**Kick-off: hydraulic rail lifting clamp for road-rail excavators**

Our customer hires out track-laying plant. Its crews move long welded rails beside the track, and today they do it with chains and people near a loaded rail. They need a clamp that hangs from the excavator's hook, takes hold of the rail from above, lifts it, and lets it run through while the machine drives on (a rail "thimble"). The operator works it from the cab. Depots must be able to service it with ordinary tools.

**Needs**
- Rated load 2,000 kg; proof load twice that.
- Rail 56E1 to EN 13674-1: head 70 mm, height 159, web 20, foot 140. It lies loose on the sleepers, so nothing passes beneath it.
- Everything stays at least 25 mm above the sleepers, even with the clamp set down on the rail.
- Open, at least 25 mm free on each side of the head.
- Closes within 2 s at 10 l/min.
- Travel at 3 km/h; running parts last 3,000 km at full load.
- Follows a rail tilted 15° lengthways or rolled 20° sideways, and turns 60° each way with hoses connected.
- At most 700 mm across the rail, 600 along it, and 750 from hook saddle to lowest point. At most 135 kg.
- The rail stays held if a hose bursts or the lever is released.

**Fits to**
- Self-locking 8 t swivel hook, bowl radius 36 mm, section up to 34 × 43.
- Two-way auxiliary circuit, 100 to 210 bar, 10 to 12 l/min, with flat-face couplers about 0.6 m above the hook's saddle. No electrical supply.

It works outdoors all year, in rain and ballast dust.

We expect 60 a year, as a mid-priced product. The maker is a steel fabricator with a small machine shop. There is no money for patterns or dies, and no boring mill that takes a whole welded assembly.

The designer's answer:

**What the rail and hook ask**

The rated load is 2,000 × 9.81 = 19.6 kN. It must be carried under the rail head, the only face reachable from above. That face slopes at 20°, so a load of 9.8 kN per side also pushes outward with 9.8 × tan 20° = 3.6 kN. The second load case is a mistake: the operator closes too high and the clamp stalls on the sides of the head.

**Decisions**

1. **Two jaws on one hinge.** A closed ring would need a rail end to thread, and long welded rail has none nearby. Load-operated tongs would squeeze harder as the load grows and brake the running rail. Two driven jaws close to a fixed position instead. The gap between the rollers is 39 mm closed, 9 mm clear of the web on each side, and 146 mm open.

2. **Four rollers leaning 45°.** An 86 mm roller lying parallel to the head's underside would leave only about 20 mm over the sleepers with the clamp set down. An upright roller would fit, but its radius would change by 12 mm across the contact and scrub. At 45° the tread is a cone whose radius changes by 5.6 mm. The lowest point runs 52 mm above the sleepers. The decks clear the rail top by 18 mm, so the operator can drop the clamp that far, close under the head, then lift; 34 mm still remains.

3. **Roller bearings sealed from ballast.** Each roller turns on a fixed 30 mm axle with two needle bearings and a needle thrust bearing. At rated load the lower needle bearing takes 8.3 kN of its 22 kN rating: (22/8.3)^(10/3) = 26 million turns, × 0.25 m = about 6,500 km. A lip seal closes the top and a screwed cap the bottom. Grease enters at the axle's top, leaves under its head and rises through all three bearings.

4. **One cylinder across both jaws.** Two cylinders would need their flows matched and a second holding valve. One cylinder pushes both lever arms apart with equal force, 108 mm above the hinge. The jaws can rock together on the hinge, up to 28°, and follow a rolled rail.
   - At rated load the outward push, less the closing effect of the load itself, leaves at most 0.23 kN·m per jaw on a level rail. That is 2.1 kN at the cylinder, or 26 bar in a 32 mm bore.
   - At 100 bar the cylinder gives 8.0 kN. The reserve is for a rail that twists between the rollers, for which we have no figure.
   - Stroke 125 mm takes 0.10 l, so closing lasts 0.6 s at 10 l/min.
   - Piston and gland are each one piece, so their seals must be forced into closed grooves. A piston seal 5 mm thick would have to stretch 43%, and a rod seal 3 mm thick would have to shrink by a quarter. Ours are 3 and 2 mm thick, turned to size by the seal maker, and need 21% and 18%.

5. **A small bore, and pressure limited to 100 bar.** The two jaws' hinge lugs pull opposite ways, 75 mm apart. With a 50 mm bore, a stall at the carrier's 210 bar would bend the 32 mm hinge pin to about 960 MPa, against 750 at yield. A pin of about 41 mm would cure that, but bushes, lugs and hinge plates would all grow. Reducing valves alone would cure it only by a rule, and a rule won't stop a depot from leaving one out. So the bore is 32 mm: 8.04 cm² × 210 bar is 16.9 kN. Each lug then carries 16.7 kN, and the pin bends with 16.7 × 75 = 1.25 kN·m, or about 395 MPa. The rod is 18 mm; even if it ran the whole 490 mm from pin to pin, it would buckle only at about 44 kN. A reducing valve in each hose still holds the pressure to 100 bar. That relieves the arms, gives the same push on every carrier and stays below the cylinder's thermal relief. A stall then puts 8.0 kN on each lug and about 190 MPa in the pin.

6. **Oil locked at the cylinder.** A bought double pilot-operated check valve sits on two steel pipes under the barrel. With the lever released or a hose burst, both balls shut. Its thermal relief opens at 150 bar, where the cylinder pushes 12.1 kN and the pin sees about 280 MPa.

7. **An arch for a frame.** The cylinder has to cross the load line. A 32 mm plate with a 90 mm wide opening lets the 60 mm barrel pass through the middle, so the lift stays central. Two 4 mm pads bring its top to 40 mm, which fills the 43 mm jaw of a bought 8.5 t bow shackle. That shackle's bow, 68 mm wide inside, takes the hook's 34 × 43 mm section, and its bolt lets the frame swing lengthways.

8. **Flat plate wherever possible.** At 60 a year, with no patterns or dies, the structure is cut from S355 plate. Decks are 30 mm, hinge plates and lugs 25, roller beams 15, arms and ribs 12. Tabs and notches place the main plates. One deck shape has seats for both lug spacings, so it serves either jaw.

9. **Horns on the hinge lugs.** A free frame would fall over between open jaws. Each lug has a horn that lies flat on the frame's leg after 28° and stops it. At 30° the other jaw would leave only 23.5 mm beside the rail head, 1.5 too few. Stopping 2° earlier opens that jaw further, by 130 mm × sin 2° = 4.5 mm.

10. **Dry hinges, greased rollers.** Hinge and cylinder eyes use bought bronze bushes with graphite plugs, good for 100 MPa. The hinge bushes see 8.0 kN / (32 × 25) = 10 MPa in a stall. Only four grease nipples remain, one per roller.

11. **Hoses.** Two DN8 hoses pass a twin clamp on the cylinder's base, inside a steel guard. They bend on 63 mm at the centre line, 55.5 inside, against a limit of 55. That leaves little for tolerances: measure the first unit, and choose a more flexible hose if the bend is tighter. The clamp can't move outward, as the hoses pass within 2 mm of the arm's web. A slack loop above allows for swivel and swing.

**Making**

- Plates: profile cut. Holes that must line up are opened and reamed after welding, by one bar guided in jig bushes, since no mill takes the whole jaw.
- Roller housings: turned and slotted, with axle seats reamed on the welded jaw.
- Rollers and axles: turned, hardened, ground.
- Hinge pin and rod: turned from 42CrMo4 and hard-chromed after welding.
- Barrel: thick-walled hollow bar, turned down to 42 mm between the ports to save weight, then honed after its base and port bosses are welded on.
- Gland: turned from ductile iron, which guides the rod without a separate bush.
- Bought: bearings, bushes, seals, valves, hoses, fittings, shackle.

**Assembly**

1. Weld frame, jaws, barrel, rod and hinge pin in jigs; ream, hone, chrome and paint.
2. Press in bushes and lip seals. Build each roller on its axle, push it up into its housing and fit the cross bolt.
3. Fit gland and piston to the rod, slide them into the barrel and screw the gland home.
4. Fit the holding valve: banjo bolts first, then tube nuts, so the pipes are not strained. Add the hoses' lower ends and their clamp.
5. Stand both jaws on a short rail, lower the frame, add spacers, shims and washers, push in the hinge pin and screw down its keeper.
6. Pass the cylinder through the arch and pin it.
7. Fit shackle and hook, add the reducing valves and couple the hoses; bleed, grease and proof-load.

For service, with the jaws open, a roller comes out downward after one cross bolt. The cylinder comes out after its two pins, with the hoses uncoupled.

**Check against the brief**

- Rated and proof load: to be tested on each unit. By calculation the most loaded bearing takes 8.3 of its 22 kN, and in proof 16.6 of its 40 kN static rating, both on a level rail. Plates, axles and welds aren't shown at proof load; their stresses must be worked out before release.
- Sleeper clearance 25 mm: met, 34 with the clamp set down.
- Opening: met. With level jaws 38 mm is free on each side of the head. When the empty jaws hang tipped against a horn, one side has 23.5 + 4.5 = 28 mm.
- Closing time: met, 0.6 s unless throttled.
- Travel at 3 km/h: the rollers turn at 50 m/min / 0.25 m = 200 rpm; to be tested on track.
- Running life 3,000 km: bearings met at about 6,500 on a level rail. Rolled 20°, one side's two rollers take the whole load: 8.3 × 2 × cos 20° = 15.6 kN, or about 800 km, missed if the rail always runs so. The buyer must say how much does, or the bearings must grow. Tread wear to be tested.
- Tilt and roll: met, at least 20° lengthways and 28° sideways.
- Turning 60° with hoses on: estimated at a quarter turn each way; to be tested.
- Size: met, 616 across, 540 along, 660 below the saddle, hoses apart. Their slack loop reaches about 410 along the rail from the middle, which makes 680 in all; we have to ask the buyer whether the 600 includes it. If so, the hoses need a closer path.
- Mass: met, about 120 kg without the carrier's hook.
- Holding after a hose burst: provided by the check valve; to be tested.
- Ordinary tools: met for removing rollers, cylinder and hinge pin, with spanners, hex key and pin punch; gland and roller caps take a 5 mm pin spanner.
- Rain and dust: rollers sealed, hinges dry; rust and seal life to be tested.
- Cost: not costed; parts and labour need pricing at 60 a year.

Weak spots:
- At 100 bar the cylinder pushes 8.0 kN, and at 12.1 kN its thermal relief lets the jaws give way. Both must be tested on a rail that twists between the rollers.
- The cylinder's thin seals have little to wear away and need an endurance test in ballast dust.
- The barrel's weight tips the empty jaws by an estimated 8° until a rail levels them.
- The weld ends on the jaws, estimated at 88 MPa in a stall and 185 with a reducing valve left out, need a fatigue test.

design.py (build123d, millimetres) builds the pieces and their assembly, and ends with product, the parts list, where each made piece names the folder of its shop programs. Its other words: bodies: what moves as one, the first standing still; joins: how the copies of a body hold; joints: a tree, each at 0 in the pose drawn; after: joints that move first; holds_by: the pair that keeps a setting, or hand, or load; loose: taken away before the rest moves; stops: copies that meet at the end of a range; loops: pins that close a linkage; followers: pushed along until they touch; springs: their two ends; cables: drawn only; order: each copy with the way it comes from, and how far; show: about six seconds of the product at work; stands: false if it is held, hung or bolted down; mounted: what a wall, door or bench holds; carries: the load of its use; yearly: how many are made in a year; spec: the ratings, loads, sizes and flows of such a product; drives: what moves each axis; tools: tool points with their payload. Part 1 of 2:

FILE: design.py
"""Hook-suspended hydraulic rail thimble: x across the rail, y along it, z up from the rail's foot."""
from math import acos, atan2, cos, degrees, hypot, pi, radians, sin, sqrt, tan

from build123d import *


# Plate thicknesses, fits and edges
PAD_T, THIN, KEEPER_T, PLATE, BEAM_T, LUG_T, DECK_T, ARCH_T = 4, 6, 10, 12, 15, 25, 30, 32
RUNNING, PRESS, END_FLOAT, WELDED_FLOAT, SLIP = 0.06, 0.04, 0.2, 0.4, 0.5
LEAD_IN, EDGE = 1, 0.5
WASHER_T = 2
FILLET, SMALL_FILLET = 8, 4
FINE_PITCH, RELIEF_W, RELIEF_UNDER = 1.5, 3, 2.3
LEG_NOTCH, LUG_NOTCH, ARM_NOTCH, TAB_L, CORNER_RELIEF, HOUSING_FLAT = 6, 12, 4, 10, 2.5, 28  # these place the parts for welding

# Rail 56E1 to EN 13674-1
RAIL_H, RAIL_HEAD, RAIL_FOOT, RAIL_WEB = 158.75, 69.85, 140, 20
RAIL_HEAD_H, RAIL_FOOT_H, RAIL_TOE, FISHING, RAIL_LENGTH = 49.2, 30.2, 11.2, 20, 1100

# Frame; heights are from the hinge axis
LEG_Y, LEG_Z, EAVES_Z, ARCH_TOP, SLOPE = 195, 50, 165, 414, 30
ARCH_W, CROWN_Z, ARCH_TOP_R, LEG_R = 90, 260, 45, 10
SHACKLE_Z, SHACKLE_HOLE, PAD_D = 349, 30, 56
COVER_W, COVER_L, COVER_TAPER, COVER_TIP = 96, 184, 32, 36
SHELF_Z = 308
SHELF_Y = LEG_Y - (SHELF_Z - EAVES_Z) * tan(radians(SLOPE))
ID_W, ID_L, ID_FROM = 42, 150, 12
CHEEK_Y, CHEEK_W, CHEEK_TOP, CHEEK_FLAT, CHEEK_KNEE, CHEEK_HIP = 126, 126, 98, 60, 68, 10
CHEEK_R, CHEEK_TOP_R, ID_R = 25, 10, 2

# Hinge
HINGE_D, HINGE_BUSH_D, RING_R, HINGE_WASHER_D = 32, 40, 41, 52
HINGE_FRONT, HINGE_BACK = 204, 212
HINGE_PLAY = 0.14  # 0.1 once the pin is plated
SPACER_L, SHIM_T, SHIM_D = 8, 2, 45  # shims of 0 to 4 take up what the welded spans are out
KEEPER_R, KEEPER_TIP_R, KEEPER_REACH, KEEPER_BORE = 28, 17, 73, 32.2
KEEPER_SCREW, KEEPER_HOLE, KEEPER_SCREW_L = 10, 11, 30
KEEPER_CORE, KEEPER_TAP, KEEPER_DRILL = 8.5, 22, 27
LUG_GAP = SPACER_L + SHIM_T + WASHER_T + SLIP  # room for the fillets on lug and hinge plate
INNER_LUG_Y = CHEEK_Y - LUG_GAP - LUG_T / 2
OUTER_LUG_Y = CHEEK_Y + LUG_T + LUG_GAP + LUG_T / 2

# Jaw, drawn on the +x side
DECK_TOP, DECK_W, DECK_L, DECK_SIDE, LOBE_R, SEAM = -46, 148, 540, 326, 55, 3
DECK_UNDER = DECK_TOP - DECK_T
HORN_ANGLE, HORN_L, HORN_R, LUG_FOOT, LUG_TOE = 28, 84, 7, 128, 15
PIN_X, PIN_Z = 245, 108
ARM_GAP, ARM_R, ARM_ROOT, ARM_NECK_Z, ARM_KNEE_Z, ARM_HEEL = 66, 38, 64, 110, 47, 164
ARM_SLOPE = degrees(atan2(ARM_KNEE_Z - DECK_UNDER, PIN_X + ARM_R - ARM_HEEL))
NOTCH_R, ARM_BLEND_R, WEB_L = 5, 15, 150
WEB_T = 4  # the hoses bend just inside the web
GUARD_W, GUARD_DEPTH, GUARD_H, GUARD_Z = 90, 50, 35, 107
ROLLER_TILT, ROLLER_OUT, ROLLER_PITCH = 45, 156, 440
BEAM_FACE, BEAM_EDGE = -19, 199
BEAM_ROOT = (BEAM_FACE * cos(radians(ROLLER_TILT)) - DECK_UNDER) / sin(radians(ROLLER_TILT))
RIB_Y, RIB_X, RIB_SNIPE = 120, 126, 15
RIB_ROOT = (Rot(0, ROLLER_TILT, 0) * Pos(BEAM_ROOT, 0, BEAM_FACE)).position.X
RIB_SEAM_L = (RIB_X - RIB_ROOT) / cos(radians(ROLLER_TILT)) - RIB_SNIPE
COVER_SEAM_L, HOUSING_SEAM_ARC = 145, 70

# Roller unit; depths are from the housing's top face
HOUSING_TOP, HOUSING_D, HOUSING_L = 2, 62, 65
AXLE_D, CROSS_BOLT, CROSS_HOLE, CROSS_BOLT_AT, CROSS_BOLT_L = 30, 8, 8.2, 10, 75
HOUSING_SEAT, HOUSING_MOUTH, HUB_D, ROLLER_WASHER_D = 30, 46, 45, 44
DIRT_SEAL_D, DIRT_SEAL_W = 52, 4
ROLLER_D, FLANGE_T, TREAD_L, ROLLER_GAP, ROLLER_EDGE = 86, 22, 12, 2, 1.5
# At the rated load the lower needle bearing takes 8.3 kN, the upper 3.5 and the thrust bearing 2.2
NEEDLE_D, NEEDLE_L, NEEDLE_PLAY, THRUST_D, THRUST_T = 37, 20, 0.03, 47, 4
NEEDLE_SEAT = 36.98  # 37 N6, the seat of a drawn cup HK 3020
JOURNAL_D, UNDERCUT_D, UNDERCUT_W, AXLE_HEAD_D, AXLE_HEAD_T = 29.99, 29.4, 1, 46, 5  # the journal is 30 h6
ROLLER_BOSS_L, RECESS_DEPTH = 4, 10
CAP_D, CAP_T, CAP_THREAD, CAP_THREAD_L, CAP_ROOM_D, CAP_HOLE_DEPTH = 64, 4, 56, 9, 49, 2.5
NIPPLE_OFF, NIPPLE_THREAD, NIPPLE_GUARD_D, NIPPLE_GUARD_W, CENTRE_D = 9, 6, 50, 4, 5
NIPPLE_CORE, NIPPLE_TAP = 5, 7
FLANGE_AT = HOUSING_L + ROLLER_GAP
HUB_L = FLANGE_AT - HOUSING_SEAT - WASHER_T - 2 * END_FLOAT
ROLLER_END = -FLANGE_T - ROLLER_BOSS_L
RECESS_FLOOR = ROLLER_END + RECESS_DEPTH
AXLE_L = FLANGE_AT - RECESS_FLOOR + THRUST_T
BEAM_AT = HOUSING_TOP - BEAM_FACE + BEAM_T / 2
TREAD_R = ROLLER_D / 2 - TREAD_L * tan(radians(ROLLER_TILT - FISHING))

# The treads lie on the underside of the rail head, which sets the height of the hinge
TREAD = (Rot(0, ROLLER_TILT, 0) * Pos(ROLLER_OUT - TREAD_R, 0, HOUSING_TOP - FLANGE_AT)).position
HINGE_Z = RAIL_H - RAIL_HEAD_H + TREAD.X * tan(radians(FISHING)) - TREAD.Z

# Cylinder; lengths are from the base pin
BORE, BARREL_D, ROD_D, STROKE = 32, 60, 18, 125
WAIST_D, WAIST_L = 42, 180  # the barrel is turned down between its ports, to save weight
WORK_BAR, RELIEF_BAR, PEAK_BAR, RATED_KG = 100, 150, 210, 2000  # the reducing valves' setting, the thermal relief's, and the carrier's most
PIN_D, PIN_L, SPRING_PIN_D, SPRING_PIN_L, SPRING_PIN_LEAN = 20, 112, 5, 40, 12
PIN_PLAY = 0.1  # leaves a running fit once the pin is plated and the bushes are pressed in
SPRING_PIN_Y = ARM_GAP / 2 + PLATE + 2 * WELDED_FLOAT + SPRING_PIN_D / 2
EYE_D, EYE_W, EYE_FLAT = 40, 60, 17
EYE_BUSH_D, EYE_BUSH_L, EYE_BUSH_GAP, EYE_SPACER_D, EYE_SPACER_T = 24, 20, 14, 36, 2
BASE_BACK, BASE_SHOULDER, BASE_FACE = -27, 16, 22
BARREL_END, BASE_SPIGOT, BASE_BEVEL, STOP_D, NUT_ROOM_D, NUT_ROOM_L = 290, 31.8, 3.5, 26, 20, 25
GLAND_THREAD, GLAND_THREAD_L, BARREL_THREAD_L = 36, 20, 24
GLAND_FLANGE, GLAND_BODY, GLAND_BORE = 10, 40, 18.1
GLAND_RING_AT, GLAND_RING_D, GLAND_RING_W, GLAND_CORD = 33, 27, 4, 3
BACK_UP_T, SCARF_W, SCARF_ANGLE = 1.4, 0.2, 30  # the back-up ring shares the O-ring's groove, on the side away from the oil
GLAND_GROOVE_AT, GLAND_GROOVE_W = GLAND_RING_AT - BACK_UP_T / 2, GLAND_RING_W + BACK_UP_T
ROD_SEAL_AT, ROD_SEAL_D, ROD_SEAL_W = -8, 22, 4.6  # thin enough to go in through the gland's bore
WIPER_AT, WIPER_D, WIPER_W, WIPER_LAND_D = 6, 24, 4, 20.5  # housing ISO 6195 C
SPANNER_D, SPANNER_PCD, SPANNER_DEPTH = 5, 46, 6
ROD_THREAD, ROD_PITCH, ROD_THREAD_L, ROD_RELIEF_D, ROD_SPIGOT_D = 10, 1.5, 30, 7.7, 12
ROD_LEAD_D, ROD_LEAD_ANGLE = 16.5, 15  # the cone that leads the wiper and the rod seal onto the rod
ROD_LEAD_L = (ROD_D - ROD_LEAD_D) / 2 / tan(radians(ROD_LEAD_ANGLE))
NUT_SEAT, NUT_AF, NUT_BODY, NUT_H = 24, 16, 8.4, 11.9  # the thread's relief lies inside the piston
PISTON_D, PISTON_L, PISTON_SEAL_D, PISTON_SEAL_W = 31.4, 50, 26, 6  # shallow enough for the seal to stretch over the piston
GUIDE_D, GUIDE_W, GUIDE_OFF = 29, 10, 15
ROD_RING_AT, ROD_RING_D, ROD_RING_W, ROD_CORD = 12, 9, 2.8, 2
ROD_END = BASE_FACE + STROKE
ROD_SHOULDER = NUT_SEAT + PISTON_L
ROD_L = 2 * PIN_X - EYE_FLAT - ROD_END
GLAND_L = BARREL_END - ROD_END - ROD_SHOULDER
BASE_STOP = BASE_FACE + ROD_SHOULDER - PISTON_L
PORTS = (34, 242)
BOSS_D, BOSS_L, BOSS_SEAT = 22, 14, 28
PORT_HOLE = 13.5  # the tap's lead runs out into it

# Fittings: G1/4 ports and studs to ISO 1179, tube ends 10L to ISO 8434-1
G14, G14_PITCH, G14_CORE, G14_GRIP, G14_DEPTH = 13.16, 1.337, 11.8, 10, 13
BONDED_D, BONDED_BORE, BONDED_T = 20.6, 13.7, 2
BANJO_D, BANJO_H, BANJO_GALLERY, FITTING_AF, FITTING_HEAD, OIL_WAY = 24, 16, 18, 19, 7, 6
BANJO_BOLT_L = BANJO_H + 2 * BONDED_T + G14_GRIP
PIPE_D, TUBE_THREAD, TUBE_NUT_L, TUBE_NUT_GRIP = 10, 16, 16, 8
PIPE_SOCKET, PIPE_SLIDE = 10, 3  # each pipe slides so far either way, until its ring is pulled up after the banjo bolts
CONE_D, CONE_ANGLE, CUTTING_RING_L = 12.3, 24, 4
CONE_L = (CONE_D - PIPE_D) / 2 / tan(radians(CONE_ANGLE / 2))
ELBOW_DROP, ELBOW_D, SWIVEL_AF, SWIVEL_L, TAIL_L, FERRULE_D, FERRULE_L = 27, 15, 17, 15, 44, 18, 26
HOSE_D, HOSE_WAY, HOSE_PITCH = 15, 7, 29
HOSE_R, HOSE_SLOPE = 63, 38  # on the hose's centre line
CLAMP_W, CLAMP_H, CLAMP_HALF, CLAMP_PLATE_T = 53, 30, 13, 3
CLAMP_BOLT, CLAMP_PITCH, CLAMP_HOLE, CLAMP_BOLT_L = 8, 1.25, 9, 40
REDUCER_W, REDUCER_L, ADJUSTER_AF, ADJUSTER_L, COUPLER_AF, COUPLER_HEX, COUPLER_L = 35, 50, 22, 40, 22, 18, 40

# Bought double pilot-operated check valve; lengths are from its middle
VALVE_DROP = BOSS_SEAT + BOSS_L + BONDED_T + BANJO_H / 2
VALVE_REACH = (PORTS[1] - PORTS[0]) / 2
BLOCK_L, BLOCK_W, BLOCK_OVER, BLOCK_UNDER, FIX_HOLE, FIX_HOLE_AT = 56, 25, 12, 24, 5.5, 16
CARTRIDGE_AF, CARTRIDGE_NECK, CARTRIDGE_L, CARTRIDGE_STUB = 22, 1.5, 27, 13
FEED_AT, FEED_WAY_AT, FEED_D, FEED_DRILL = 12.5, 9, 4, 16
PILOT_D, PILOT_L, COLLAR_D, STEM_D, STEM_END, PILOT_TRAVEL = 10, 8, 7.5, 3, 14.5, 3
SEAT_AT, SEAT_L, SEAT_BORE, SEAT_SLOT_W, SEAT_SLOT_DEPTH, BALL_D = 11, 5, 5, 4, 1.5, 7
BALL_ROOM_D, BALL_ROOM_END, SPRING_D, SPRING_WIRE = 9, 37.5, 7, 0.9
COLLAR_END = SEAT_AT - PILOT_TRAVEL
BALL_AT = SEAT_AT + SEAT_L + sqrt(BALL_D**2 - SEAT_BORE**2) / 2
BALL_LIFT = STEM_END + PILOT_TRAVEL - BALL_AT + BALL_D / 2
SPRING_AT = BALL_AT + sqrt(BALL_D**2 - (SPRING_D - 2 * SPRING_WIRE) ** 2) / 2
SPRING_L = BALL_ROOM_END - SPRING_AT
VALVE_END = BLOCK_L / 2 + CARTRIDGE_NECK + CARTRIDGE_L + CARTRIDGE_STUB

# Bow shackle 8.5 t to EN 13889
BOW_BAR, BOW_W, BOW_L, SHACKLE_JAW, SHACKLE_EYE = 25, 68, 95, 43, 59
SHACKLE_BOLT, SHACKLE_THREAD, SHACKLE_AF, SHACKLE_HEAD, SHACKLE_NUT, SHACKLE_TAIL = 28, 24, 41, 17, 22, 11
SHACKLE_EYE_W = BOW_BAR + 2
SHACKLE_W = SHACKLE_JAW + 2 * SHACKLE_EYE_W
BOW_CROWN = SHACKLE_BOLT / 2 + BOW_L

# The carrier's self-locking hook; heights are from the saddle
HOOK_TURN, BOWL_R, HOOK_PIVOT, HOOK_PIN_D, HOOK_FORK_W, LATCH_T = 12, 36, 152, 18, 45, 22
HOOK_LOCK, HOOK_LOCK_D, SWING = (26, 117), 6, [-24, 20]
HOOK_NECK, HOOK_NECK_D, HOOK_SHANK_D, SWIVEL_H = 186, 32, 24, 100
FLUTE_AT, FLUTE_OFF, FLUTE_R = 29, 20, 9
HOSE_TOPS = [(-120, 32, 950), (120, 32, 950)]  # from the hinge; either side of the carrier's arm, near the swivel's axis

UP = (Align.CENTER, Align.CENTER, Align.MIN)
DOWN = (Align.CENTER, Align.CENTER, Align.MAX)


def both_sides(half):
    """A closed outline from its +x half."""
    return [*half, *[(-x, y) for x, y in reversed(half) if x]]


def corners(sketch, *points):
    return [sketch.vertices().sort_by_distance((*p, 0))[0] for p in points]


def tangent(point, centre, radius, side):
    """Where a line from the point touches the circle."""
    dx, dy = point[0] - centre[0], point[1] - centre[1]
    angle = atan2(dy, dx) + side * acos(radius / hypot(dx, dy))
    return centre[0] + radius * cos(angle), centre[1] + radius * sin(angle)


def rims(part, d, *heights):
    """The circular edges of that diameter, at those heights if any are given."""
    circles = [e for e in part.edges().filter_by(GeomType.CIRCLE) if abs(2 * e.radius - d) < 1e-3]
    return [e for e in circles if not heights or any(abs(e.arc_center.Z - z) < 1e-3 for z in heights)]


def ring_section(bore, outside, middle, width):
    """The half section of a ring or groove about z."""
    with BuildSketch(Plane.XZ) as section:
        with Locations(((bore + outside) / 4, middle)):
            Rectangle((outside - bore) / 2, width)
    return section.sketch


def hexagon(af, z=0):
    with BuildSketch(Plane.XY.offset(z)) as section:
        RegularPolygon(af / 2, 6, major_radius=False)
    return section.sketch


def hex_head(af, z, height):
    """A hexagon with its corners turned off at 30 degrees."""
    drop = af / 4 * tan(radians(30))
    with BuildPart() as head:
        extrude(hexagon(af, z), height)
        with BuildSketch(Plane.XZ):
            Polygon((0, z), (0.48 * af, z), (0.73 * af, z + drop), (0.73 * af, z + max(height - drop, drop + 0.1)),
                    (0.48 * af, z + height), (0, z + height), align=None)
        revolve(axis=Axis.Z, mode=Mode.INTERSECT)
    return head.part


def sleeve(bore, outside, length, edge=0):
    with BuildPart() as ring:
        Cylinder(outside / 2, length, align=UP)
        Hole(bore / 2)
        if edge:
            chamfer(ring.edges().filter_by(GeomType.CIRCLE), edge)
    return ring.part


def notch(thickness, depth):
    """A seat for a plate in an edge along x, open toward -y, with reliefs in its corners."""
    with BuildSketch() as seat:
        Rectangle(thickness + 2 * SLIP, 2 * depth)
        with Locations((0, depth)), GridLocations(thickness + 2 * SLIP, 0, 2, 1):
            Circle(CORNER_RELIEF)
    return seat.sketch


# ---------------------------------------------------------------- frame

def make_arch_plate():
    top = LEG_Y - (ARCH_TOP - EAVES_Z) * tan(radians(SLOPE))
    with BuildPart() as plate:
        with BuildSketch() as outline:
            Polygon(*both_sides([(LEG_Y, LEG_Z), (LEG_Y, EAVES_Z), (top, ARCH_TOP)]), align=None)
            SlotOverall(2 * CROWN_Z, ARCH_W, rotation=90, mode=Mode.SUBTRACT)
            fillet(corners(outline, *both_sides([(top, ARCH_TOP)])), ARCH_TOP_R)
            fillet(corners(outline, *both_sides([(ARCH_W / 2, LEG_Z)])), LEG_R)
            with Locations((0, SHACKLE_Z)):
                Circle(SHACKLE_HOLE / 2, mode=Mode.SUBTRACT)
            with Locations(*both_sides([(CHEEK_Y + LUG_T / 2, LEG_Z)])):
                add(notch(LUG_T, LEG_NOTCH), mode=Mode.SUBTRACT)
        extrude(amount=ARCH_T)
        chamfer(rims(plate, SHACKLE_HOLE), LEAD_IN)
        with Locations(Plane((LEG_Y, KEEPER_REACH, ARCH_T / 2), z_dir=(1, 0, 0))):
            Hole(KEEPER_CORE / 2, KEEPER_DRILL)
            Hole(KEEPER_SCREW / 2, KEEPER_TAP)
    return plate.part


def make_hinge_plate():
    hip, knee, shoulder = (CHEEK_W / 2, CHEEK_HIP), (CHEEK_W / 2, CHEEK_KNEE), (CHEEK_FLAT / 2, CHEEK_TOP)
    with BuildPart() as plate:
        with BuildSketch() as outline:
            Polygon(*both_sides([tangent(hip, (0, 0), RING_R, -1), hip, knee, shoulder]), align=None)
            Circle(RING_R)  # the lower end is round, to clear the decks
            fillet(corners(outline, *both_sides([hip, knee])), CHEEK_R)
            fillet(corners(outline, *both_sides([shoulder])), CHEEK_TOP_R)
            with Locations((0, LEG_Z + LEG_NOTCH)):
                Rectangle(ARCH_T + 2 * SLIP, CHEEK_TOP, align=(Align.CENTER, Align.MIN), mode=Mode.SUBTRACT)
            Circle(HINGE_D / 2, mode=Mode.SUBTRACT)
        extrude(amount=LUG_T)
        chamfer(rims(plate, HINGE_D), LEAD_IN)
    return plate.part


def make_shoulder_cover():
    with BuildPart() as plate:
        with BuildSketch():
            Polygon(*both_sides([(COVER_W / 2, 0), (COVER_W / 2, COVER_L - COVER_TAPER), (COVER_TIP / 2, COVER_L)]), align=None)
        extrude(amount=PLATE)
    return plate.part


def make_shoulder_rib():
    with BuildPart() as plate:
        with BuildSketch():
            Rectangle((COVER_W - ARCH_T) / 2, 2 * SHELF_Y, align=(Align.MIN, Align.CENTER))
        extrude(amount=PLATE)
    return plate.part


def make_identity_plate():
    with BuildPart() as plate:
        with BuildSketch():
            RectangleRounded(ID_W, ID_L, ID_R)
        extrude(amount=THIN)
    return plate.part


def make_shackle_pad():
    return sleeve(SHACKLE_HOLE + 2 * SLIP, PAD_D, PAD_T)


def make_hinge_pin():
    with BuildPart() as pin:
        Cylinder((HINGE_D - HINGE_PLAY) / 2, HINGE_FRONT + HINGE_BACK, align=UP)
        chamfer(rims(pin, HINGE_D - HINGE_PLAY), LEAD_IN)
    return pin.part


def make_keeper():
    lean = (KEEPER_R - KEEPER_TIP_R) / KEEPER_REACH
    flank = [(r * sqrt(1 - lean**2), y + r * lean) for r, y in ((KEEPER_R, 0), (KEEPER_TIP_R, KEEPER_REACH))]
    with BuildPart() as plate:
        with BuildSketch():
            Polygon(*both_sides(flank), align=None)
            Circle(KEEPER_R)
            Circle(KEEPER_BORE / 2, mode=Mode.SUBTRACT)
            with Locations((0, KEEPER_REACH)):
                Circle(KEEPER_TIP_R)
                Circle(KEEPER_HOLE / 2, mode=Mode.SUBTRACT)
        extrude(amount=KEEPER_T)
    return plate.part


def make_hinge_washer():
    return sleeve(HINGE_D + SLIP, HINGE_WASHER_D, WASHER_T)


def make_hinge_spacer():
    return sleeve(HINGE_D + SLIP, HINGE_WASHER_D, SPACER_L, EDGE)


# ---------------------------------------------------------------- jaws

def make_deck():
    lobe, corner = (SEAM / 2 + LOBE_R, DECK_L / 2 - LOBE_R), (DECK_W, DECK_SIDE / 2)
    half = [corner, tangent(corner, lobe, LOBE_R, 1), (SEAM / 2, lobe[1])]
    with BuildPart() as plate:
        with BuildSketch():
            Polygon(*half, *[(x, -y) for x, y in reversed(half)], align=None)
            with Locations(lobe, (lobe[0], -lobe[1])):
                Circle(LOBE_R)
            # One deck serves either jaw, so it has seats for both pairs of lugs
            with Locations(*[(SEAM / 2, side * y) for y in (INNER_LUG_Y, OUTER_LUG_Y) for side in (1, -1)]):
                add(notch(LUG_T, LUG_NOTCH), rotation=-90, mode=Mode.SUBTRACT)
            with Locations((DECK_W, 0)):
                add(notch(ARM_GAP + 2 * PLATE, ARM_NOTCH), rotation=90, mode=Mode.SUBTRACT)
        extrude(amount=DECK_T)
    return plate.part


def make_hinge_lug():
    """The horn's inner face lies on the frame's leg when the jaw has opened by HORN_ANGLE."""
    heights = (sqrt(RING_R**2 - ARCH_T**2 / 4), HORN_L)
    throat, tip = [tuple(Vector(ARCH_T / 2, h).rotate(Axis.Z, -HORN_ANGLE))[:2] for h in heights]
    tab = [(SEAM, DECK_TOP - TAB_L), (SEAM / 2 + LUG_NOTCH, DECK_TOP - TAB_L), (SEAM / 2 + LUG_NOTCH, DECK_TOP)]
    with BuildPart() as plate:
        with BuildSketch() as outline:
            Polygon((SEAM, 0), *tab, (LUG_FOOT, DECK_TOP), (LUG_FOOT, DECK_TOP + LUG_TOE), tip, throat, align=None)
            Circle(RING_R)
            fillet(corners(outline, tip), HORN_R)
            fillet(corners(outline, throat), NOTCH_R)
            Circle(HINGE_BUSH_D / 2, mode=Mode.SUBTRACT)
        extrude(amount=LUG_T)
        chamfer(rims(plate, HINGE_BUSH_D), LEAD_IN)
    return plate.part


def make_lever_arm():
    knee = (PIN_X + ARM_R, ARM_KNEE_Z)
    neck = (PIN_X - sqrt(ARM_R**2 - (ARM_NECK_Z - PIN_Z) ** 2), ARM_NECK_Z)
    with BuildPart() as plate:
        with BuildSketch() as outline:
            Polygon((ARM_ROOT, DECK_TOP), (DECK_W - ARM_NOTCH, DECK_TOP), (DECK_W - ARM_NOTCH, DECK_UNDER), (ARM_HEEL, DECK_UNDER),
                    knee, (PIN_X + ARM_R, PIN_Z), neck, align=None)
            with Locations((PIN_X, PIN_Z)):
                Circle(ARM_R)
                Circle(PIN_D / 2, mode=Mode.SUBTRACT)
            fillet(corners(outline, knee, neck), ARM_BLEND_R)
        extrude(amount=PLATE)
        chamfer(rims(plate, PIN_D), EDGE)
    return plate.part


def make_arm_web():
    with BuildPart() as plate:
        with BuildSketch():
            Rectangle(WEB_L, ARM_GAP, align=(Align.MIN, Align.CENTER))
        extrude(amount=WEB_T)
    return plate.part


def make_roller_beam():
    """Each end takes a housing, which the flat in the seat places and clocks."""
    with BuildSketch() as seat:
        Circle((HOUSING_D + WELDED_FLOAT) / 2)
        Rectangle(2 * HOUSING_D, 2 * HOUSING_FLAT, mode=Mode.INTERSECT)
    with BuildPart() as plate:
        with BuildSketch():
            with Locations((BEAM_ROOT, 0)):
                Rectangle(BEAM_EDGE - BEAM_ROOT, ROLLER_PITCH, align=(Align.MIN, Align.CENTER))
            with Locations((ROLLER_OUT, -ROLLER_PITCH / 2), (ROLLER_OUT, ROLLER_PITCH / 2)):
                add(seat.sketch, mode=Mode.SUBTRACT)
        extrude(amount=BEAM_T)
    return plate.part


def make_beam_rib():
    foot = DECK_UNDER - (RIB_X - RIB_ROOT) * tan(radians(ROLLER_TILT))
    with BuildPart() as plate:
        with BuildSketch() as outline:
            Polygon((RIB_ROOT, DECK_UNDER), (RIB_X, foot), (RIB_X, DECK_UNDER), align=None)
            chamfer(corners(outline, (RIB_ROOT, DECK_UNDER)), RIB_SNIPE)  # a snipe over the beam's weld
        extrude(amount=PLATE)
    return plate.part


def make_hose_guard():
    with BuildPart() as guard:
        with BuildSketch():
            Rectangle(GUARD_W, GUARD_DEPTH, align=(Align.CENTER, Align.MIN))
            with Locations((0, THIN)):
                Rectangle(GUARD_W - 2 * THIN, GUARD_DEPTH, align=(Align.CENTER, Align.MIN), mode=Mode.SUBTRACT)
        extrude(amount=GUARD_H / 2, both=True)
    return guard.part


# ---------------------------------------------------------------- rollers

def make_roller_housing():
    with BuildPart() as housing:
        Cylinder(HOUSING_D / 2, HOUSING_L, align=DOWN)
        Hole(AXLE_D / 2)
        with Locations((0, 0, -HOUSING_SEAT)):
            Cylinder(HOUSING_MOUTH / 2, HOUSING_L, align=DOWN, mode=Mode.SUBTRACT)
        with Locations((0, 0, -HOUSING_L)):
            Cylinder(DIRT_SEAL_D / 2, DIRT_SEAL_W + EDGE, align=UP, mode=Mode.SUBTRACT)
        chamfer(rims(housing, HOUSING_D) + rims(housing, AXLE_D, -HOUSING_SEAT), LEAD_IN)
        chamfer(rims(housing, DIRT_SEAL_D, -HOUSING_L), EDGE)
        with Locations(Plane((0, 0, -CROSS_BOLT_AT), z_dir=(0, 1, 0))):
            Hole(CROSS_HOLE / 2)
        with Locations((0, HOUSING_FLAT, -BEAM_AT)):  # the slot takes the beam
            Box(HOUSING_D, HOUSING_D, BEAM_T + WELDED_FLOAT, align=(Align.CENTER, Align.MIN, Align.CENTER), mode=Mode.SUBTRACT)
    return housing.part


def make_nipple_guard():
    with BuildPart() as guard:
        with BuildSketch():
            Circle(NIPPLE_GUARD_D / 2)
            Circle(NIPPLE_GUARD_D / 2 - NIPPLE_GUARD_W, mode=Mode.SUBTRACT)
            split(bisect_by=Plane.YZ)
        extrude(amount=THIN)
    return guard.part


def make_roller():
    """The cone is the tread: it lies on the fishing face of a 56E1 rail."""
    with BuildPart() as roller:
        with BuildSketch(Plane.XZ):
            Polygon((NEEDLE_SEAT / 2, RECESS_FLOOR), (CAP_THREAD / 2, RECESS_FLOOR), (CAP_THREAD / 2, ROLLER_END), (CAP_D / 2, ROLLER_END),
                    (CAP_D / 2, -FLANGE_T), (ROLLER_D / 2, -FLANGE_T), (ROLLER_D / 2, -TREAD_L), (TREAD_R, 0), (HUB_D / 2, 0),
                    (HUB_D / 2, HUB_L), (NEEDLE_SEAT / 2, HUB_L), align=None)
        revolve(axis=Axis.Z)
        chamfer(rims(roller, ROLLER_D, -FLANGE_T), ROLLER_EDGE)
        chamfer(rims(roller, HUB_D, HUB_L), LEAD_IN)
        chamfer(rims(roller, NEEDLE_SEAT), EDGE)
        fillet(rims(roller, HUB_D, 0) + rims(roller, CAP_D, -FLANGE_T), ROLLER_EDGE)
    return roller.part


def make_roller_cap():
    """Shuts the roller toward the ballast."""
    with BuildPart() as cap:
        Cylinder(CAP_D / 2, CAP_T, align=DOWN)
        Cylinder(CAP_THREAD / 2, CAP_THREAD_L, align=UP)
        chamfer(rims(cap, CAP_D, -CAP_T) + rims(cap, CAP_THREAD, CAP_THREAD_L), LEAD_IN)
        revolve(ring_section(CAP_THREAD - RELIEF_UNDER, CAP_D, RELIEF_W / 2, RELIEF_W), Axis.Z, mode=Mode.SUBTRACT)
        Cylinder(CAP_ROOM_D / 2, CAP_THREAD_L, align=UP, mode=Mode.SUBTRACT)
        with Locations((0, 0, -CAP_T)), PolarLocations(SPANNER_PCD / 2, 2):
            Cylinder(SPANNER_D / 2, CAP_HOLE_DEPTH, align=UP, mode=Mode.SUBTRACT)
    return cap.part


def make_roller_axle():
    """The needles run on its journal. Grease comes out under the head, rises through all three bearings and leaves by the seal."""
    with BuildPart() as axle:
        Cylinder(JOURNAL_D / 2, AXLE_L, align=DOWN)
        with Locations((0, 0, -AXLE_L)):
            Cylinder(AXLE_HEAD_D / 2, AXLE_HEAD_T, align=DOWN)
        chamfer(rims(axle, JOURNAL_D, 0) + rims(axle, AXLE_HEAD_D, -AXLE_L - AXLE_HEAD_T), LEAD_IN)
        revolve(ring_section(UNDERCUT_D, AXLE_HEAD_D, UNDERCUT_W / 2 - AXLE_L, UNDERCUT_W), Axis.Z, mode=Mode.SUBTRACT)
        Cone(0, CENTRE_D / 2, CENTRE_D / 2, align=DOWN, mode=Mode.SUBTRACT)
        with Locations(Plane((0, 0, -CROSS_BOLT_AT), z_dir=(0, 1, 0))):
            Hole(CROSS_HOLE / 2)
        with Locations((NIPPLE_OFF, 0, 0)):
            Hole(NIPPLE_THREAD / 2, NIPPLE_TAP)
            Hole(NIPPLE_CORE / 2)
    return axle.part


def make_roller_washer():
    return sleeve(AXLE_D + 2 * SLIP, ROLLER_WASHER_D, WASHER_T)


# ---------------------------------------------------------------- cylinder

def make_barrel():
    with BuildPart() as barrel:
        with Locations((0, 0, BASE_SHOULDER)):
            Cylinder(BARREL_D / 2, BARREL_END - BASE_SHOULDER, align=UP)
        Cylinder(BORE / 2, BARREL_END, align=UP, mode=Mode.SUBTRACT)
        revolve(ring_section(WAIST_D, BARREL_D + EDGE, sum(PORTS) / 2, WAIST_L), Axis.Z, mode=Mode.SUBTRACT)
        with Locations((0, 0, BARREL_END - BARREL_THREAD_L)):
            Cylinder(GLAND_THREAD / 2, BARREL_THREAD_L, align=UP, mode=Mode.SUBTRACT)
            Cone(BORE / 2, BORE / 2 + LEAD_IN, 3 * LEAD_IN, align=DOWN, mode=Mode.SUBTRACT)
        with Locations(*[Plane((BOSS_SEAT, 0, z), z_dir=(1, 0, 0)) for z in PORTS]):
            Cylinder(BOSS_D / 2, BOSS_L, align=UP, mode=Mode.SUBTRACT)
            Hole(PORT_HOLE / 2, BOSS_L)
    return barrel.part


def make_cylinder_base():
    """Its nose stops the piston when the jaws are open; the bevel takes the barrel's butt weld."""
    with BuildPart() as base:
        with Locations((0, 0, BASE_BACK)):
            for d, end in ((BARREL_D, BASE_SHOULDER), (BASE_SPIGOT, BASE_FACE), (STOP_D, BASE_STOP)):
                Cylinder(d / 2, end - BASE_BACK, align=UP)
        chamfer(rims(base, BARREL_D, BASE_BACK) + rims(base, BASE_SPIGOT, BASE_FACE) + rims(base, STOP_D, BASE_STOP), LEAD_IN)
        chamfer(rims(base, BARREL_D, BASE_SHOULDER), BASE_BEVEL)
        with Locations((0, 0, BASE_STOP)):
            Hole(NUT_ROOM_D / 2, NUT_ROOM_L)
        with Locations(Plane.XZ):
            Hole(EYE_BUSH_D / 2)
        with Locations(Plane((0, 0, BASE_BACK), z_dir=(0, 0, -1))):
            Hole(CLAMP_BOLT / 2, -BASE_BACK)
    return base.part


def make_port_boss():
    """A G1/4 port to ISO 1179, tapped right through."""
    return sleeve(G14, BOSS_D, BOSS_L)


def make_gland():
    """Its nose stops the piston when the jaws are closed."""
    body = BORE - RUNNING
    with BuildPart() as gland:
        Cylinder(BARREL_D / 2, GLAND_FLANGE, align=UP)
        for d, length in ((GLAND_THREAD, GLAND_THREAD_L), (body, GLAND_BODY), (STOP_D, GLAND_L)):
            Cylinder(d / 2, length, align=DOWN)
            chamfer(rims(gland, d, -length), LEAD_IN)
        Hole(GLAND_BORE / 2)
        chamfer(rims(gland, BARREL_D, GLAND_FLANGE), LEAD_IN)
        with Locations((0, 0, GLAND_FLANGE)):
            Hole(WIPER_LAND_D / 2, GLAND_FLANGE - WIPER_AT)
        chamfer(rims(gland, GLAND_BORE, -GLAND_L) + rims(gland, WIPER_LAND_D, GLAND_FLANGE), EDGE)
        for groove in (ring_section(GLAND_THREAD - RELIEF_UNDER, BARREL_D, -RELIEF_W / 2, RELIEF_W),
                       ring_section(GLAND_RING_D, BARREL_D, -GLAND_GROOVE_AT, GLAND_GROOVE_W),
                       ring_section(ROD_D, ROD_SEAL_D, ROD_SEAL_AT, ROD_SEAL_W),
                       ring_section(ROD_D, WIPER_D, WIPER_AT, WIPER_W)):
            revolve(groove, Axis.Z, mode=Mode.SUBTRACT)
        with Locations((0, 0, GLAND_FLANGE)), PolarLocations(SPANNER_PCD / 2, 2):
            Hole(SPANNER_D / 2, SPANNER_DEPTH)
    return gland.part


def make_piston():
    with BuildPart() as piston:
        Cylinder(PISTON_D / 2, PISTON_L)
        Hole(ROD_SPIGOT_D / 2)
        chamfer(rims(piston, PISTON_D) + rims(piston, ROD_SPIGOT_D, PISTON_L / 2), LEAD_IN)
        chamfer(rims(piston, ROD_SPIGOT_D, -PISTON_L / 2), EDGE)  # leaves the nut its seat
        revolve(ring_section(PISTON_SEAL_D, BORE, 0, PISTON_SEAL_W), Axis.Z, mode=Mode.SUBTRACT)
        for z in (-GUIDE_OFF, GUIDE_OFF):
            revolve(ring_section(GUIDE_D, BORE, z, GUIDE_W), Axis.Z, mode=Mode.SUBTRACT)
    return piston.part


def make_rod():
    with BuildPart() as rod:
        for d, z in ((ROD_THREAD, 0), (ROD_SPIGOT_D - RUNNING, ROD_THREAD_L)):
            with Locations((0, 0, z)):
                Cylinder(d / 2, ROD_L - z, align=UP)
            chamfer(rims(rod, d, z), EDGE if z else (ROD_THREAD - ROD_RELIEF_D) / 2)
        with Locations((0, 0, ROD_SHOULDER + ROD_LEAD_L)):
            Cone(ROD_LEAD_D / 2, ROD_D / 2, ROD_LEAD_L, align=DOWN)
            Cylinder(ROD_D / 2, ROD_L - ROD_SHOULDER - ROD_LEAD_L, align=UP)
        revolve(ring_section(ROD_RELIEF_D, ROD_D, ROD_THREAD_L - ROD_PITCH, 2 * ROD_PITCH), Axis.Z, mode=Mode.SUBTRACT)
        revolve(ring_section(ROD_RING_D, ROD_D, ROD_SHOULDER - ROD_RING_AT, ROD_RING_W), Axis.Z, mode=Mode.SUBTRACT)
    return rod.part


def make_rod_eye():
    with BuildPart() as eye:
        Cylinder(EYE_D / 2, EYE_W)
        Hole(EYE_BUSH_D / 2)
        chamfer(rims(eye, EYE_D) + rims(eye, EYE_BUSH_D), LEAD_IN)
        with Locations(Plane.YZ.offset(EYE_FLAT)):
            Cylinder(ROD_D / 2, EYE_D, align=UP, mode=Mode.SUBTRACT)
    return eye.part


def make_eye_spacer():
    return sleeve(PIN_D + SLIP, EYE_SPACER_D, EYE_SPACER_T)


def make_cylinder_pin():
    with BuildPart() as pin:
        Cylinder((PIN_D - PIN_PLAY) / 2, PIN_L)
        chamfer(rims(pin, PIN_D - PIN_PLAY), LEAD_IN)
        with Locations(*[Plane((0, 0, z), z_dir=(0, 1, 0)) for z in (-SPRING_PIN_Y, SPRING_PIN_Y)]):
            Hole(SPRING_PIN_D / 2)
    return pin.part


# ---------------------------------------------------------------- weld seams

def straight_seam(length):
    """A fillet along z, between the directions x and y."""
    with BuildPart() as seam:
        with BuildSketch():
            Polygon((0, 0), (FILLET, 0), (0, FILLET), align=None)
        extrude(amount=length / 2, both=True)
    return seam.part


def ring_seam(d, leg, arc=360):
    """A fillet round a boss that stands on the xy plane, from x onward."""
    with BuildPart() as seam:
        with BuildSketch(Plane.XZ):
            Polygon((d / 2, 0), (d / 2 + leg, 0), (d / 2, leg), align=None)
        revolve(axis=Axis.Z, revolution_arc=arc)
    return seam.part


def plate_seam(length, width, leg, end_open=False):
    """A fillet round a plate that stands on the xy plane; if one end is open, the plate runs from the origin along x."""
    length *= 2 if end_open else 1
    with BuildPart() as seam:
        with BuildSketch():
            RectangleRounded(length + 2 * leg, width + 2 * leg, leg + LEAD_IN)
        extrude(amount=leg, taper=45)
        Box(length, width, leg, align=UP, mode=Mode.SUBTRACT)
        if end_open:
            split(bisect_by=Plane.YZ)
    return seam.part


def make_eye_seam():
    with BuildPart() as seam:
        Cone(ROD_D / 2 + SMALL_FILLET, ROD_D / 2 + EDGE, EYE_D / 2 + FILLET, align=UP)
        Hole(ROD_D / 2)
        Cylinder(EYE_D / 2, EYE_W, rotation=(90, 0, 0), mode=Mode.SUBTRACT)
    return seam.part


# ---------------------------------------------------------------- bought parts

def make_valve_block():
    """Body and both check cartridges. The hose ports are G1/4 to ISO 1179; the ends are sliding sockets with 10L cones."""
    with BuildPart() as block:
        with Locations((-BLOCK_OVER, 0, 0)):
            Box(BLOCK_OVER + BLOCK_UNDER, BLOCK_W, BLOCK_L, align=(Align.MIN, Align.CENTER, Align.CENTER))
        Cylinder(TUBE_THREAD / 2, VALVE_END, align=UP)
        extrude(hexagon(CARTRIDGE_AF, BLOCK_L / 2 + CARTRIDGE_NECK), CARTRIDGE_L)
        with Locations((0, 0, VALVE_END)):
            Hole(PIPE_D / 2, PIPE_SOCKET + PIPE_SLIDE)
            Cone(PIPE_D / 2, CONE_D / 2, CONE_L, align=DOWN, mode=Mode.SUBTRACT)
        with Locations(Plane((BLOCK_UNDER, 0, FEED_AT), z_dir=(1, 0, 0))):
            Hole(G14_CORE / 2, FEED_DRILL)
            Hole(G14 / 2, G14_DEPTH)
        Hole(SEAT_BORE / 2)
        Cylinder(PILOT_D / 2, SEAT_AT, align=UP, mode=Mode.SUBTRACT)
        with Locations((0, 0, SEAT_AT)):
            Box(PILOT_D + 2 * LEAD_IN, SEAT_SLOT_W, 2 * SEAT_SLOT_DEPTH, mode=Mode.SUBTRACT)
        with Locations((0, 0, SEAT_AT + SEAT_L)):
            Cylinder(BALL_ROOM_D / 2, BALL_ROOM_END - SEAT_AT - SEAT_L, align=UP, mode=Mode.SUBTRACT)
        with Locations(Plane((0, 0, FEED_WAY_AT), z_dir=(1, 0, 0))):
            Cylinder(FEED_D / 2, BLOCK_UNDER, align=UP, mode=Mode.SUBTRACT)
        split(bisect_by=Plane.XY)
        mirror(about=Plane.XY)
        with Locations(Plane((FIX_HOLE_AT, 0, 0), z_dir=(0, 1, 0))):
            Hole(FIX_HOLE / 2)  # unused: this kind of valve is carried by its two pipes
    return block.part


def make_pilot_piston():
    """A stem lifts the ball; the collar behind it stops on the seat."""
    with BuildPart() as pilot:
        Cylinder((PILOT_D - RUNNING) / 2, PILOT_L)
        Cylinder(COLLAR_D / 2, 2 * COLLAR_END)
        Cylinder(STEM_D / 2, 2 * STEM_END)
    return pilot.part


def make_reducing_valve():
    """Two G1/4 ports in line; the cartridge with its sealed adjuster stands out along x."""
    with BuildPart() as valve:
        Box(REDUCER_W, REDUCER_W, REDUCER_L, align=UP)
        with Locations(Plane((REDUCER_W / 2, 0, REDUCER_L / 2), z_dir=(1, 0, 0))):
            add(hex_head(ADJUSTER_AF, 0, ADJUSTER_L / 2))
            Cylinder(0.4 * ADJUSTER_AF, ADJUSTER_L, align=UP)
        Hole(OIL_WAY / 2)
        with Locations(Plane.XY.offset(REDUCER_L), Plane.YX):
            Hole(G14 / 2, G14_DEPTH)
    return valve.part


def make_wiper():
    """Its heel lies in the groove, and its lip stands out through the land."""
    heel, face = WIPER_W / 2 - END_FLOAT, GLAND_FLANGE - WIPER_AT
    with BuildPart() as wiper:
        with BuildSketch(Plane.XZ):
            Polygon((ROD_D / 2 + EDGE, -heel), (WIPER_D / 2, -heel), (WIPER_D / 2, heel), (WIPER_LAND_D / 2 - END_FLOAT, heel),
                    (ROD_D / 2 + EDGE, face), (ROD_D / 2 - EDGE, face), align=None)
        revolve(axis=Axis.Z)
    return wiper.part


def make_o_ring(bore, cord):
    with BuildPart() as ring:
        Torus((bore + cord) / 2, cord / 2)
    return ring.part


def make_back_up_ring():
    """It shuts the gap between gland and barrel; the scarf cut lets it open over the spigot, and the O-ring presses the cut shut."""
    with BuildPart() as ring:
        Cylinder(BORE / 2, BACK_UP_T)
        Hole(GLAND_RING_D / 2)
        with Locations((BORE / 2, 0, 0)):
            Box(BORE / 2, BORE / 2, SCARF_W, rotation=(SCARF_ANGLE, 0, 0), mode=Mode.SUBTRACT)
    return ring.part


def make_seal(bore, outside, width, lip):
    """A seal in its groove; the lip stands out to that diameter, on the side that slides."""
    seat, face = (bore, outside - 1) if lip > outside else (outside, bore + 1)
    half = width / 2 - 0.3
    with BuildPart() as seal:
        with BuildSketch(Plane.XZ):
            Polygon((seat / 2, -half), (face / 2, -half), (lip / 2, 0), (face / 2, half), (seat / 2, half), align=None)
        revolve(axis=Axis.Z)
    return seal.part


def make_guide_ring():
    with BuildPart() as ring:
        Cylinder((BORE - RUNNING) / 2, GUIDE_W - END_FLOAT)
        Hole(GUIDE_D / 2)
        Box(BORE, 2, GUIDE_W, align=(Align.MAX, Align.CENTER, Align.CENTER), mode=Mode.SUBTRACT)
    return ring.part


def make_ball():
    with BuildPart() as ball:
        Sphere(BALL_D / 2)
    return ball.part


def make_hex_bolt(d, length, af, head):
    with BuildPart() as bolt:
        Cylinder(d / 2, length, align=DOWN)
        chamfer(rims(bolt, d, -length), 0.07 * d)
        add(hex_head(af, 0, head))
    return bolt.part


def make_lock_nut(d, af, body, height):
    with BuildPart() as nut:
        Cylinder(0.46 * af, height, align=UP)
        chamfer(rims(nut, 0.92 * af, height), 0.06 * af)
        add(hex_head(af, 0, body))
        Hole(d / 2)
    return nut.part


def make_keeper_screw():
    with BuildPart() as screw:
        Cylinder(KEEPER_SCREW / 2, KEEPER_SCREW_L, align=DOWN)
        Cylinder(8, KEEPER_SCREW, align=UP)
        chamfer(rims(screw, 16, KEEPER_SCREW) + rims(screw, KEEPER_SCREW, -KEEPER_SCREW_L), 0.8)
        extrude(hexagon(8, KEEPER_SCREW), -5.5, mode=Mode.SUBTRACT)
    return screw.part


def make_grease_nipple():
    with BuildPart() as nipple:
        Cylinder(NIPPLE_THREAD / 2, 5, align=DOWN)
        extrude(hexagon(7), 3)
        Cylinder(2.2, 7, align=UP)
        with Locations((0, 0, 7.5)):
            Sphere(3.25)
    return nipple.part


def make_banjo_bolt():
    with BuildPart() as bolt:
        add(make_hex_bolt(G14, BANJO_BOLT_L, FITTING_AF, FITTING_HEAD))
        with Locations((0, 0, -OIL_WAY)):
            Cylinder(HOSE_WAY / 2, BANJO_BOLT_L, align=DOWN, mode=Mode.SUBTRACT)
        with Locations(Plane((0, 0, -BONDED_T - BANJO_H / 2), z_dir=(1, 0, 0))):
            Hole(OIL_WAY / 2)
    return bolt.part


def make_banjo(length, ferrule=0):
    """A banjo eye about z with its pipe along x."""
    with BuildPart() as banjo:
        Cylinder(BANJO_D / 2, BANJO_H, rotation=(0, 0, 180))
        fillet(rims(banjo, BANJO_D), 2)
        with Locations(Plane.YZ.offset(length)):
            Cylinder(PIPE_D / 2, length, align=DOWN)
            if ferrule:
                Cylinder(FERRULE_D / 2, ferrule, align=DOWN)
            Hole((HOSE_WAY if ferrule else OIL_WAY) / 2, length)
        Hole(G14 / 2 + 0.1)
        Cylinder(BANJO_GALLERY / 2, BANJO_H / 2, rotation=(0, 0, 180), mode=Mode.SUBTRACT)
    return banjo.part


def make_tube_nut():
    with BuildPart() as nut:
        add(hex_head(FITTING_AF, 0, TUBE_NUT_L))
        Hole(TUBE_THREAD / 2, TUBE_NUT_GRIP)
        with BuildSketch(Plane.XY.offset(TUBE_NUT_GRIP)):
            Circle(CONE_D / 2)
        extrude(amount=-CUTTING_RING_L, taper=CONE_ANGLE / 2)  # the cutting ring, which bites the pipe, is one with the nut
        Hole(PIPE_D / 2)
    return nut.part


def make_port_adaptor():
    with BuildPart() as adaptor:
        add(make_hex_bolt(G14, BONDED_T + G14_GRIP, FITTING_AF, FITTING_HEAD))
        Cylinder(G14 / 2, FITTING_HEAD + 1 + G14_GRIP, align=UP)
        Hole(OIL_WAY / 2)
    return adaptor.part


def make_hose_elbow():
    """Swivel nut about z, hose tail along x."""
    with BuildPart() as elbow:
        add(hex_head(SWIVEL_AF, 0, SWIVEL_L))
        Cylinder(PIPE_D / 2 + 1, ELBOW_DROP, align=UP)
        with Locations(Plane((TAIL_L, 0, ELBOW_DROP), z_dir=(1, 0, 0))):
            Cylinder(ELBOW_D / 2, TAIL_L + 11, align=DOWN)
            Cylinder(FERRULE_D / 2, FERRULE_L, align=DOWN)
            Hole(HOSE_WAY / 2, TAIL_L + 5)
        Hole(OIL_WAY / 2, ELBOW_DROP)
        Hole(G14 / 2, G14_GRIP)
    return elbow.part


def make_clamp_half():
    with BuildPart() as half:
        with BuildSketch():
            RectangleRounded(CLAMP_H, CLAMP_W, 3)
        extrude(amount=CLAMP_HALF)
        Hole(CLAMP_HOLE / 2)
        with Locations(Plane.YZ), GridLocations(HOSE_PITCH, 0, 2, 1):
            Hole(HOSE_D / 2)
    return half.part


def make_clamp_plate():
    with BuildPart() as plate:
        with BuildSketch():
            RectangleRounded(CLAMP_H, CLAMP_W, 3)
        extrude(amount=CLAMP_PLATE_T)
        Hole(CLAMP_HOLE / 2)
    return plate.part


def make_hose_tail():
    with BuildPart() as tail:
        add(make_hex_bolt(G14, BONDED_T + G14_GRIP, FITTING_AF, FITTING_HEAD))
        Cylinder(FERRULE_D / 2, FITTING_HEAD + FERRULE_L, align=UP)
        Hole(HOSE_WAY / 2)
    return tail.part


def make_quick_coupler():
    with BuildPart() as coupler:
        add(make_hex_bolt(G14, BONDED_T + G14_GRIP, COUPLER_AF, COUPLER_HEX))
        Cylinder(8, COUPLER_L, align=UP)
        revolve(ring_section(14, FERRULE_D, COUPLER_HEX + 10, 3), Axis.Z, mode=Mode.SUBTRACT)
        Hole(OIL_WAY / 2)
    return coupler.part

def make_shackle_bow():
    """The bolt lies along x; the bow stands above it."""
    leg, radius, centre, waist = (SHACKLE_JAW + SHACKLE_EYE_W) / 2, (BOW_W + BOW_BAR) / 2, BOW_CROWN - BOW_W / 2, 40
    turn = acos((leg + waist) / (radius + waist))
    knee, cheek = centre - (radius + waist) * sin(turn), (radius * cos(turn), centre - radius * sin(turn))
    with BuildPart() as bow:
        with BuildLine(Plane.XZ) as path:
            Line((leg, SHACKLE_BOLT / 2), (leg, knee))
            TangentArc((leg, knee), cheek, tangent=(0, 1))
            mirror(about=Plane.YZ)
            ThreePointArc(cheek, (0, centre + radius), (-cheek[0], cheek[1]))
        with BuildSketch(Plane((leg, 0, SHACKLE_BOLT / 2))):
            Circle(BOW_BAR / 2)
        sweep(path=path.wire())
        for side in (1, -1):
            with BuildSketch():
                with Locations((side * leg, SHACKLE_EYE / 4)):
                    eye = Rectangle(SHACKLE_EYE_W, SHACKLE_EYE / 2)
                fillet(eye.vertices().group_by(Axis.Y)[-1], 10)
            revolve(axis=Axis.X)
        with Locations(Plane.YZ):
            Hole(SHACKLE_BOLT / 2 + 0.1)
    return bow.part


def make_shackle_bolt():
    grip = SHACKLE_W + SHACKLE_NUT
    with BuildPart() as bolt:
        add(make_hex_bolt(SHACKLE_THREAD, grip + SHACKLE_TAIL, SHACKLE_AF, SHACKLE_HEAD))
        Cylinder(SHACKLE_BOLT / 2, SHACKLE_W, align=DOWN)
        with Locations(Plane((0, 0, -grip - 3), z_dir=(1, 0, 0))):
            Hole(SPRING_PIN_D / 2)
    return bolt.part


def make_shackle_nut():
    with BuildPart() as nut:
        add(hex_head(SHACKLE_AF, 0, SHACKLE_NUT))
        Hole(SHACKLE_THREAD / 2)
    return nut.part


def make_hook():
    """Its back is at +y and its tip at -y."""
    # Sections round the bowl: angle from +y, depth, thickness
    bowl = [(35, 42, 34), (10, 43, 34), (-15, 43, 34), (-40, 42, 34), (-65, 40, 33), (-90, 38, 32),
            (-115, 35, 30), (-140, 31, 27), (-165, 25, 23), (-190, 17, 18)]
    with BuildPart() as hook:
        for angle, depth, thick in bowl:
            out = Vector(0, 1, 0).rotate(Axis.X, angle)
            with BuildSketch(Plane(Vector(0, 0, BOWL_R) + out * (BOWL_R + depth / 2), x_dir=out, z_dir=out.cross(Vector(1, 0, 0)))):
                RectangleRounded(depth, thick, 0.45 * min(depth, thick))
        loft()
        # A forged flute runs round each flank
        out = Vector(0, 1, 0).rotate(Axis.X, -115)
        with BuildSketch(Plane(Vector(0, 0, BOWL_R) + out * (BOWL_R + FLUTE_AT), x_dir=out, z_dir=out.cross(Vector(1, 0, 0)))):
            with GridLocations(0, 2 * FLUTE_OFF, 1, 2):
                Circle(FLUTE_R)
        revolve(axis=Axis((0, 0, BOWL_R), (1, 0, 0)), revolution_arc=160, mode=Mode.SUBTRACT)
        with BuildPart() as fork:
            with BuildSketch(Plane.YZ):
                SlotCenterPoint((23, HOOK_PIVOT - 38), (0, HOOK_PIVOT), 44)
            extrude(amount=HOOK_FORK_W / 2, both=True)
            fillet(fork.edges().filter_by(Axis.X, reverse=True), 8)
        with Locations((0, 0, HOOK_PIVOT - 48)):
            Box(LATCH_T, 80, 80, align=UP, mode=Mode.SUBTRACT)
        with Locations(Plane.YZ):
            with Locations((0, HOOK_PIVOT)):
                Hole(HOOK_PIN_D / 2)
            with Locations(HOOK_LOCK):
                Hole(HOOK_LOCK_D / 2)
    return hook.part


def make_hook_latch():
    with BuildPart() as latch:
        with BuildSketch(Plane.YZ) as outline:
            Polygon((-56, 46.5), (-38, 43.5), (4, 107), (40, 107), (18, HOOK_PIVOT + 24), (-18, HOOK_PIVOT + 24), align=None)
            fillet(outline.vertices(), 7)
        extrude(amount=LATCH_T / 2, both=True)
        fillet(latch.edges().filter_by(Axis.X, reverse=True), 5)
        with Locations((0, 0, HOOK_PIVOT + 23)):
            Cylinder(HOOK_NECK_D / 2, HOOK_NECK - HOOK_PIVOT - 23, align=UP)
        with Locations((0, 0, HOOK_NECK)):
            Cylinder(HOOK_SHANK_D / 2, 30, align=UP)
        with Locations((0, 0, HOOK_NECK + 30)):
            Cylinder(20, 15, align=UP)
        with Locations(Plane((0, 0, HOOK_PIVOT), z_dir=(1, 0, 0))):
            Hole((HOOK_PIN_D + PRESS + RUNNING) / 2)
        with Locations(Plane((0, *HOOK_LOCK), z_dir=(1, 0, 0))):
            Hole(HOOK_LOCK_D / 2)
    return latch.part


def make_hook_swivel():
    with BuildPart() as swivel:
        with BuildSketch(Plane.XZ) as section:
            Polygon((HOOK_SHANK_D / 2 + 0.1, 0.5), (28, 0.5), (48, SWIVEL_H / 2), (28, SWIVEL_H), (0, SWIVEL_H),
                    (0, 45.5), (20.5, 45.5), (20.5, 30), (HOOK_SHANK_D / 2 + 0.1, 30), align=None)
            fillet(corners(section, (48, SWIVEL_H / 2)), 60)
            fillet(corners(section, (28, 0.5), (28, SWIVEL_H)), 5)
        revolve(axis=Axis.Z)
    return swivel.part


def make_rail():
    slope = tan(radians(FISHING))
    toe, heel = (RAIL_FOOT / 2, RAIL_TOE), (RAIL_WEB / 2, RAIL_FOOT_H - slope * RAIL_WEB / 2)
    neck, chin = [(w / 2, RAIL_H - RAIL_HEAD_H + slope * w / 2) for w in (RAIL_WEB, RAIL_HEAD)]
    gauge = (RAIL_HEAD / 2, RAIL_H)
    with BuildPart() as rail:
        with BuildSketch(Plane.XZ) as section:
            Polygon(*both_sides([(RAIL_FOOT / 2, 0), toe, ((RAIL_FOOT_H - RAIL_TOE) / slope, RAIL_TOE), heel, neck, chin, gauge]), align=None)
            for corner, radius in ((toe, 3), (heel, 15), (neck, 8), (chin, 3), (gauge, 12.7)):
                fillet(corners(section, *both_sides([corner])), radius)
        extrude(amount=RAIL_LENGTH / 2, both=True)
    return rail.part


# ---------------------------------------------------------------- places

def across(y, thickness):
    """Stands a plate or ring across the rail, its middle at y."""
    return Location((0, y + thickness / 2, 0), (90, 0, 0))


def at(place, x=0, y=0, z=0):
    return [round(v, 3) for v in (place * Pos(x, y, z)).position]


def way(place, x=0, y=0, z=0):
    return [round(v, 6) for v in (place * Pos(x, y, z)).position - place.position]


def corner(place, point, x, y):
    """A place at that point of another, with its x and y along two of the other's directions."""
    return place * Location(Plane(point, x_dir=x, z_dir=Vector(x).cross(Vector(y))))


def copies(name, *numbers):
    return [f"{name}-{n}" for n in numbers]


def thread(male, d, pitch, start, end):
    return {"male": male, "d": d, "pitch": pitch, "from": [0, 0, start], "to": [0, 0, end]}


ENDS = (-1, 1)
X, Y, Z, NX, NY, NZ = [1, 0, 0], [0, 1, 0], [0, 0, 1], [-1, 0, 0], [0, -1, 0], [0, 0, -1]
HINGE = Pos(0, 0, HINGE_Z)
SIDES = [HINGE * Rot(0, 0, 180), HINGE]  # base jaw, rod jaw
COVERS = [side * Pos(0, SHELF_Y, SHELF_Z) * Rot(SLOPE - 90, 0, 0) for side in SIDES]
LUGS = [side * across(e * y, LUG_T) for side, y in zip(SIDES, (OUTER_LUG_Y, INNER_LUG_Y)) for e in ENDS]
UNITS = [side * Rot(0, ROLLER_TILT, 0) * Pos(ROLLER_OUT, e * ROLLER_PITCH / 2, HOUSING_TOP) for side in SIDES for e in ENDS]
HOUSINGS = [unit * Rot(0, 0, 90 + 90 * e) for unit, e in zip(UNITS, ENDS * 2)]  # y toward the beam
PADS = [side * Pos(ARCH_T / 2, 0, SHACKLE_Z) * Rot(0, 90, 0) for side in SIDES]
IDENTITY = COVERS[1] * Pos(0, ID_FROM + ID_L / 2, PLATE)
GAPS = [HINGE * Pos(0, e * y, 0) * Rot(-90 * e * out, 0, 0) for y, out in ((CHEEK_Y, -1), (CHEEK_Y + LUG_T, 1)) for e in ENDS]  # z toward the lug
CROSS_BOLTS = [unit * Pos(0, 0, -CROSS_BOLT_AT) * Rot(-90 * e, 0, 0) for unit, e in zip(UNITS, ENDS * 2)]
EYES = [side * Pos(PIN_X, 0, PIN_Z) for side in SIDES]
PINS = [eye * Rot(0, SPRING_PIN_LEAN, 0) * Rot(90, 0, 0) for eye in EYES]
RAM = HINGE * Pos(-PIN_X, 0, PIN_Z) * Rot(0, 90, 0)  # z along the rod, x down
PISTON = RAM * Pos(0, 0, ROD_END + ROD_SHOULDER - PISTON_L / 2)
GLAND = RAM * Pos(0, 0, BARREL_END)
VALVE = RAM * Pos(VALVE_DROP, 0, sum(PORTS) / 2)
CHECKS = [VALVE * Rot(180, 0, 0), VALVE]  # closing side, opening side
CLAMP_X = -PIN_X + BASE_BACK - CLAMP_HALF
# z down, x toward the hose's side of the clamp
FEEDS = [VALVE * Pos(BLOCK_UNDER, 0, e * FEED_AT) * Rot(0, 90, 0) * Rot(0, 0, -e * degrees(atan2(HOSE_PITCH / 2, at(VALVE, z=e * FEED_AT)[0] - CLAMP_X)))
         for e in ENDS]
BANJOS = [*[check * Pos(0, 0, VALVE_REACH) * Rot(0, 90, 0) for check in CHECKS], FEEDS[0] * Pos(0, 0, BONDED_T + BANJO_H / 2)]
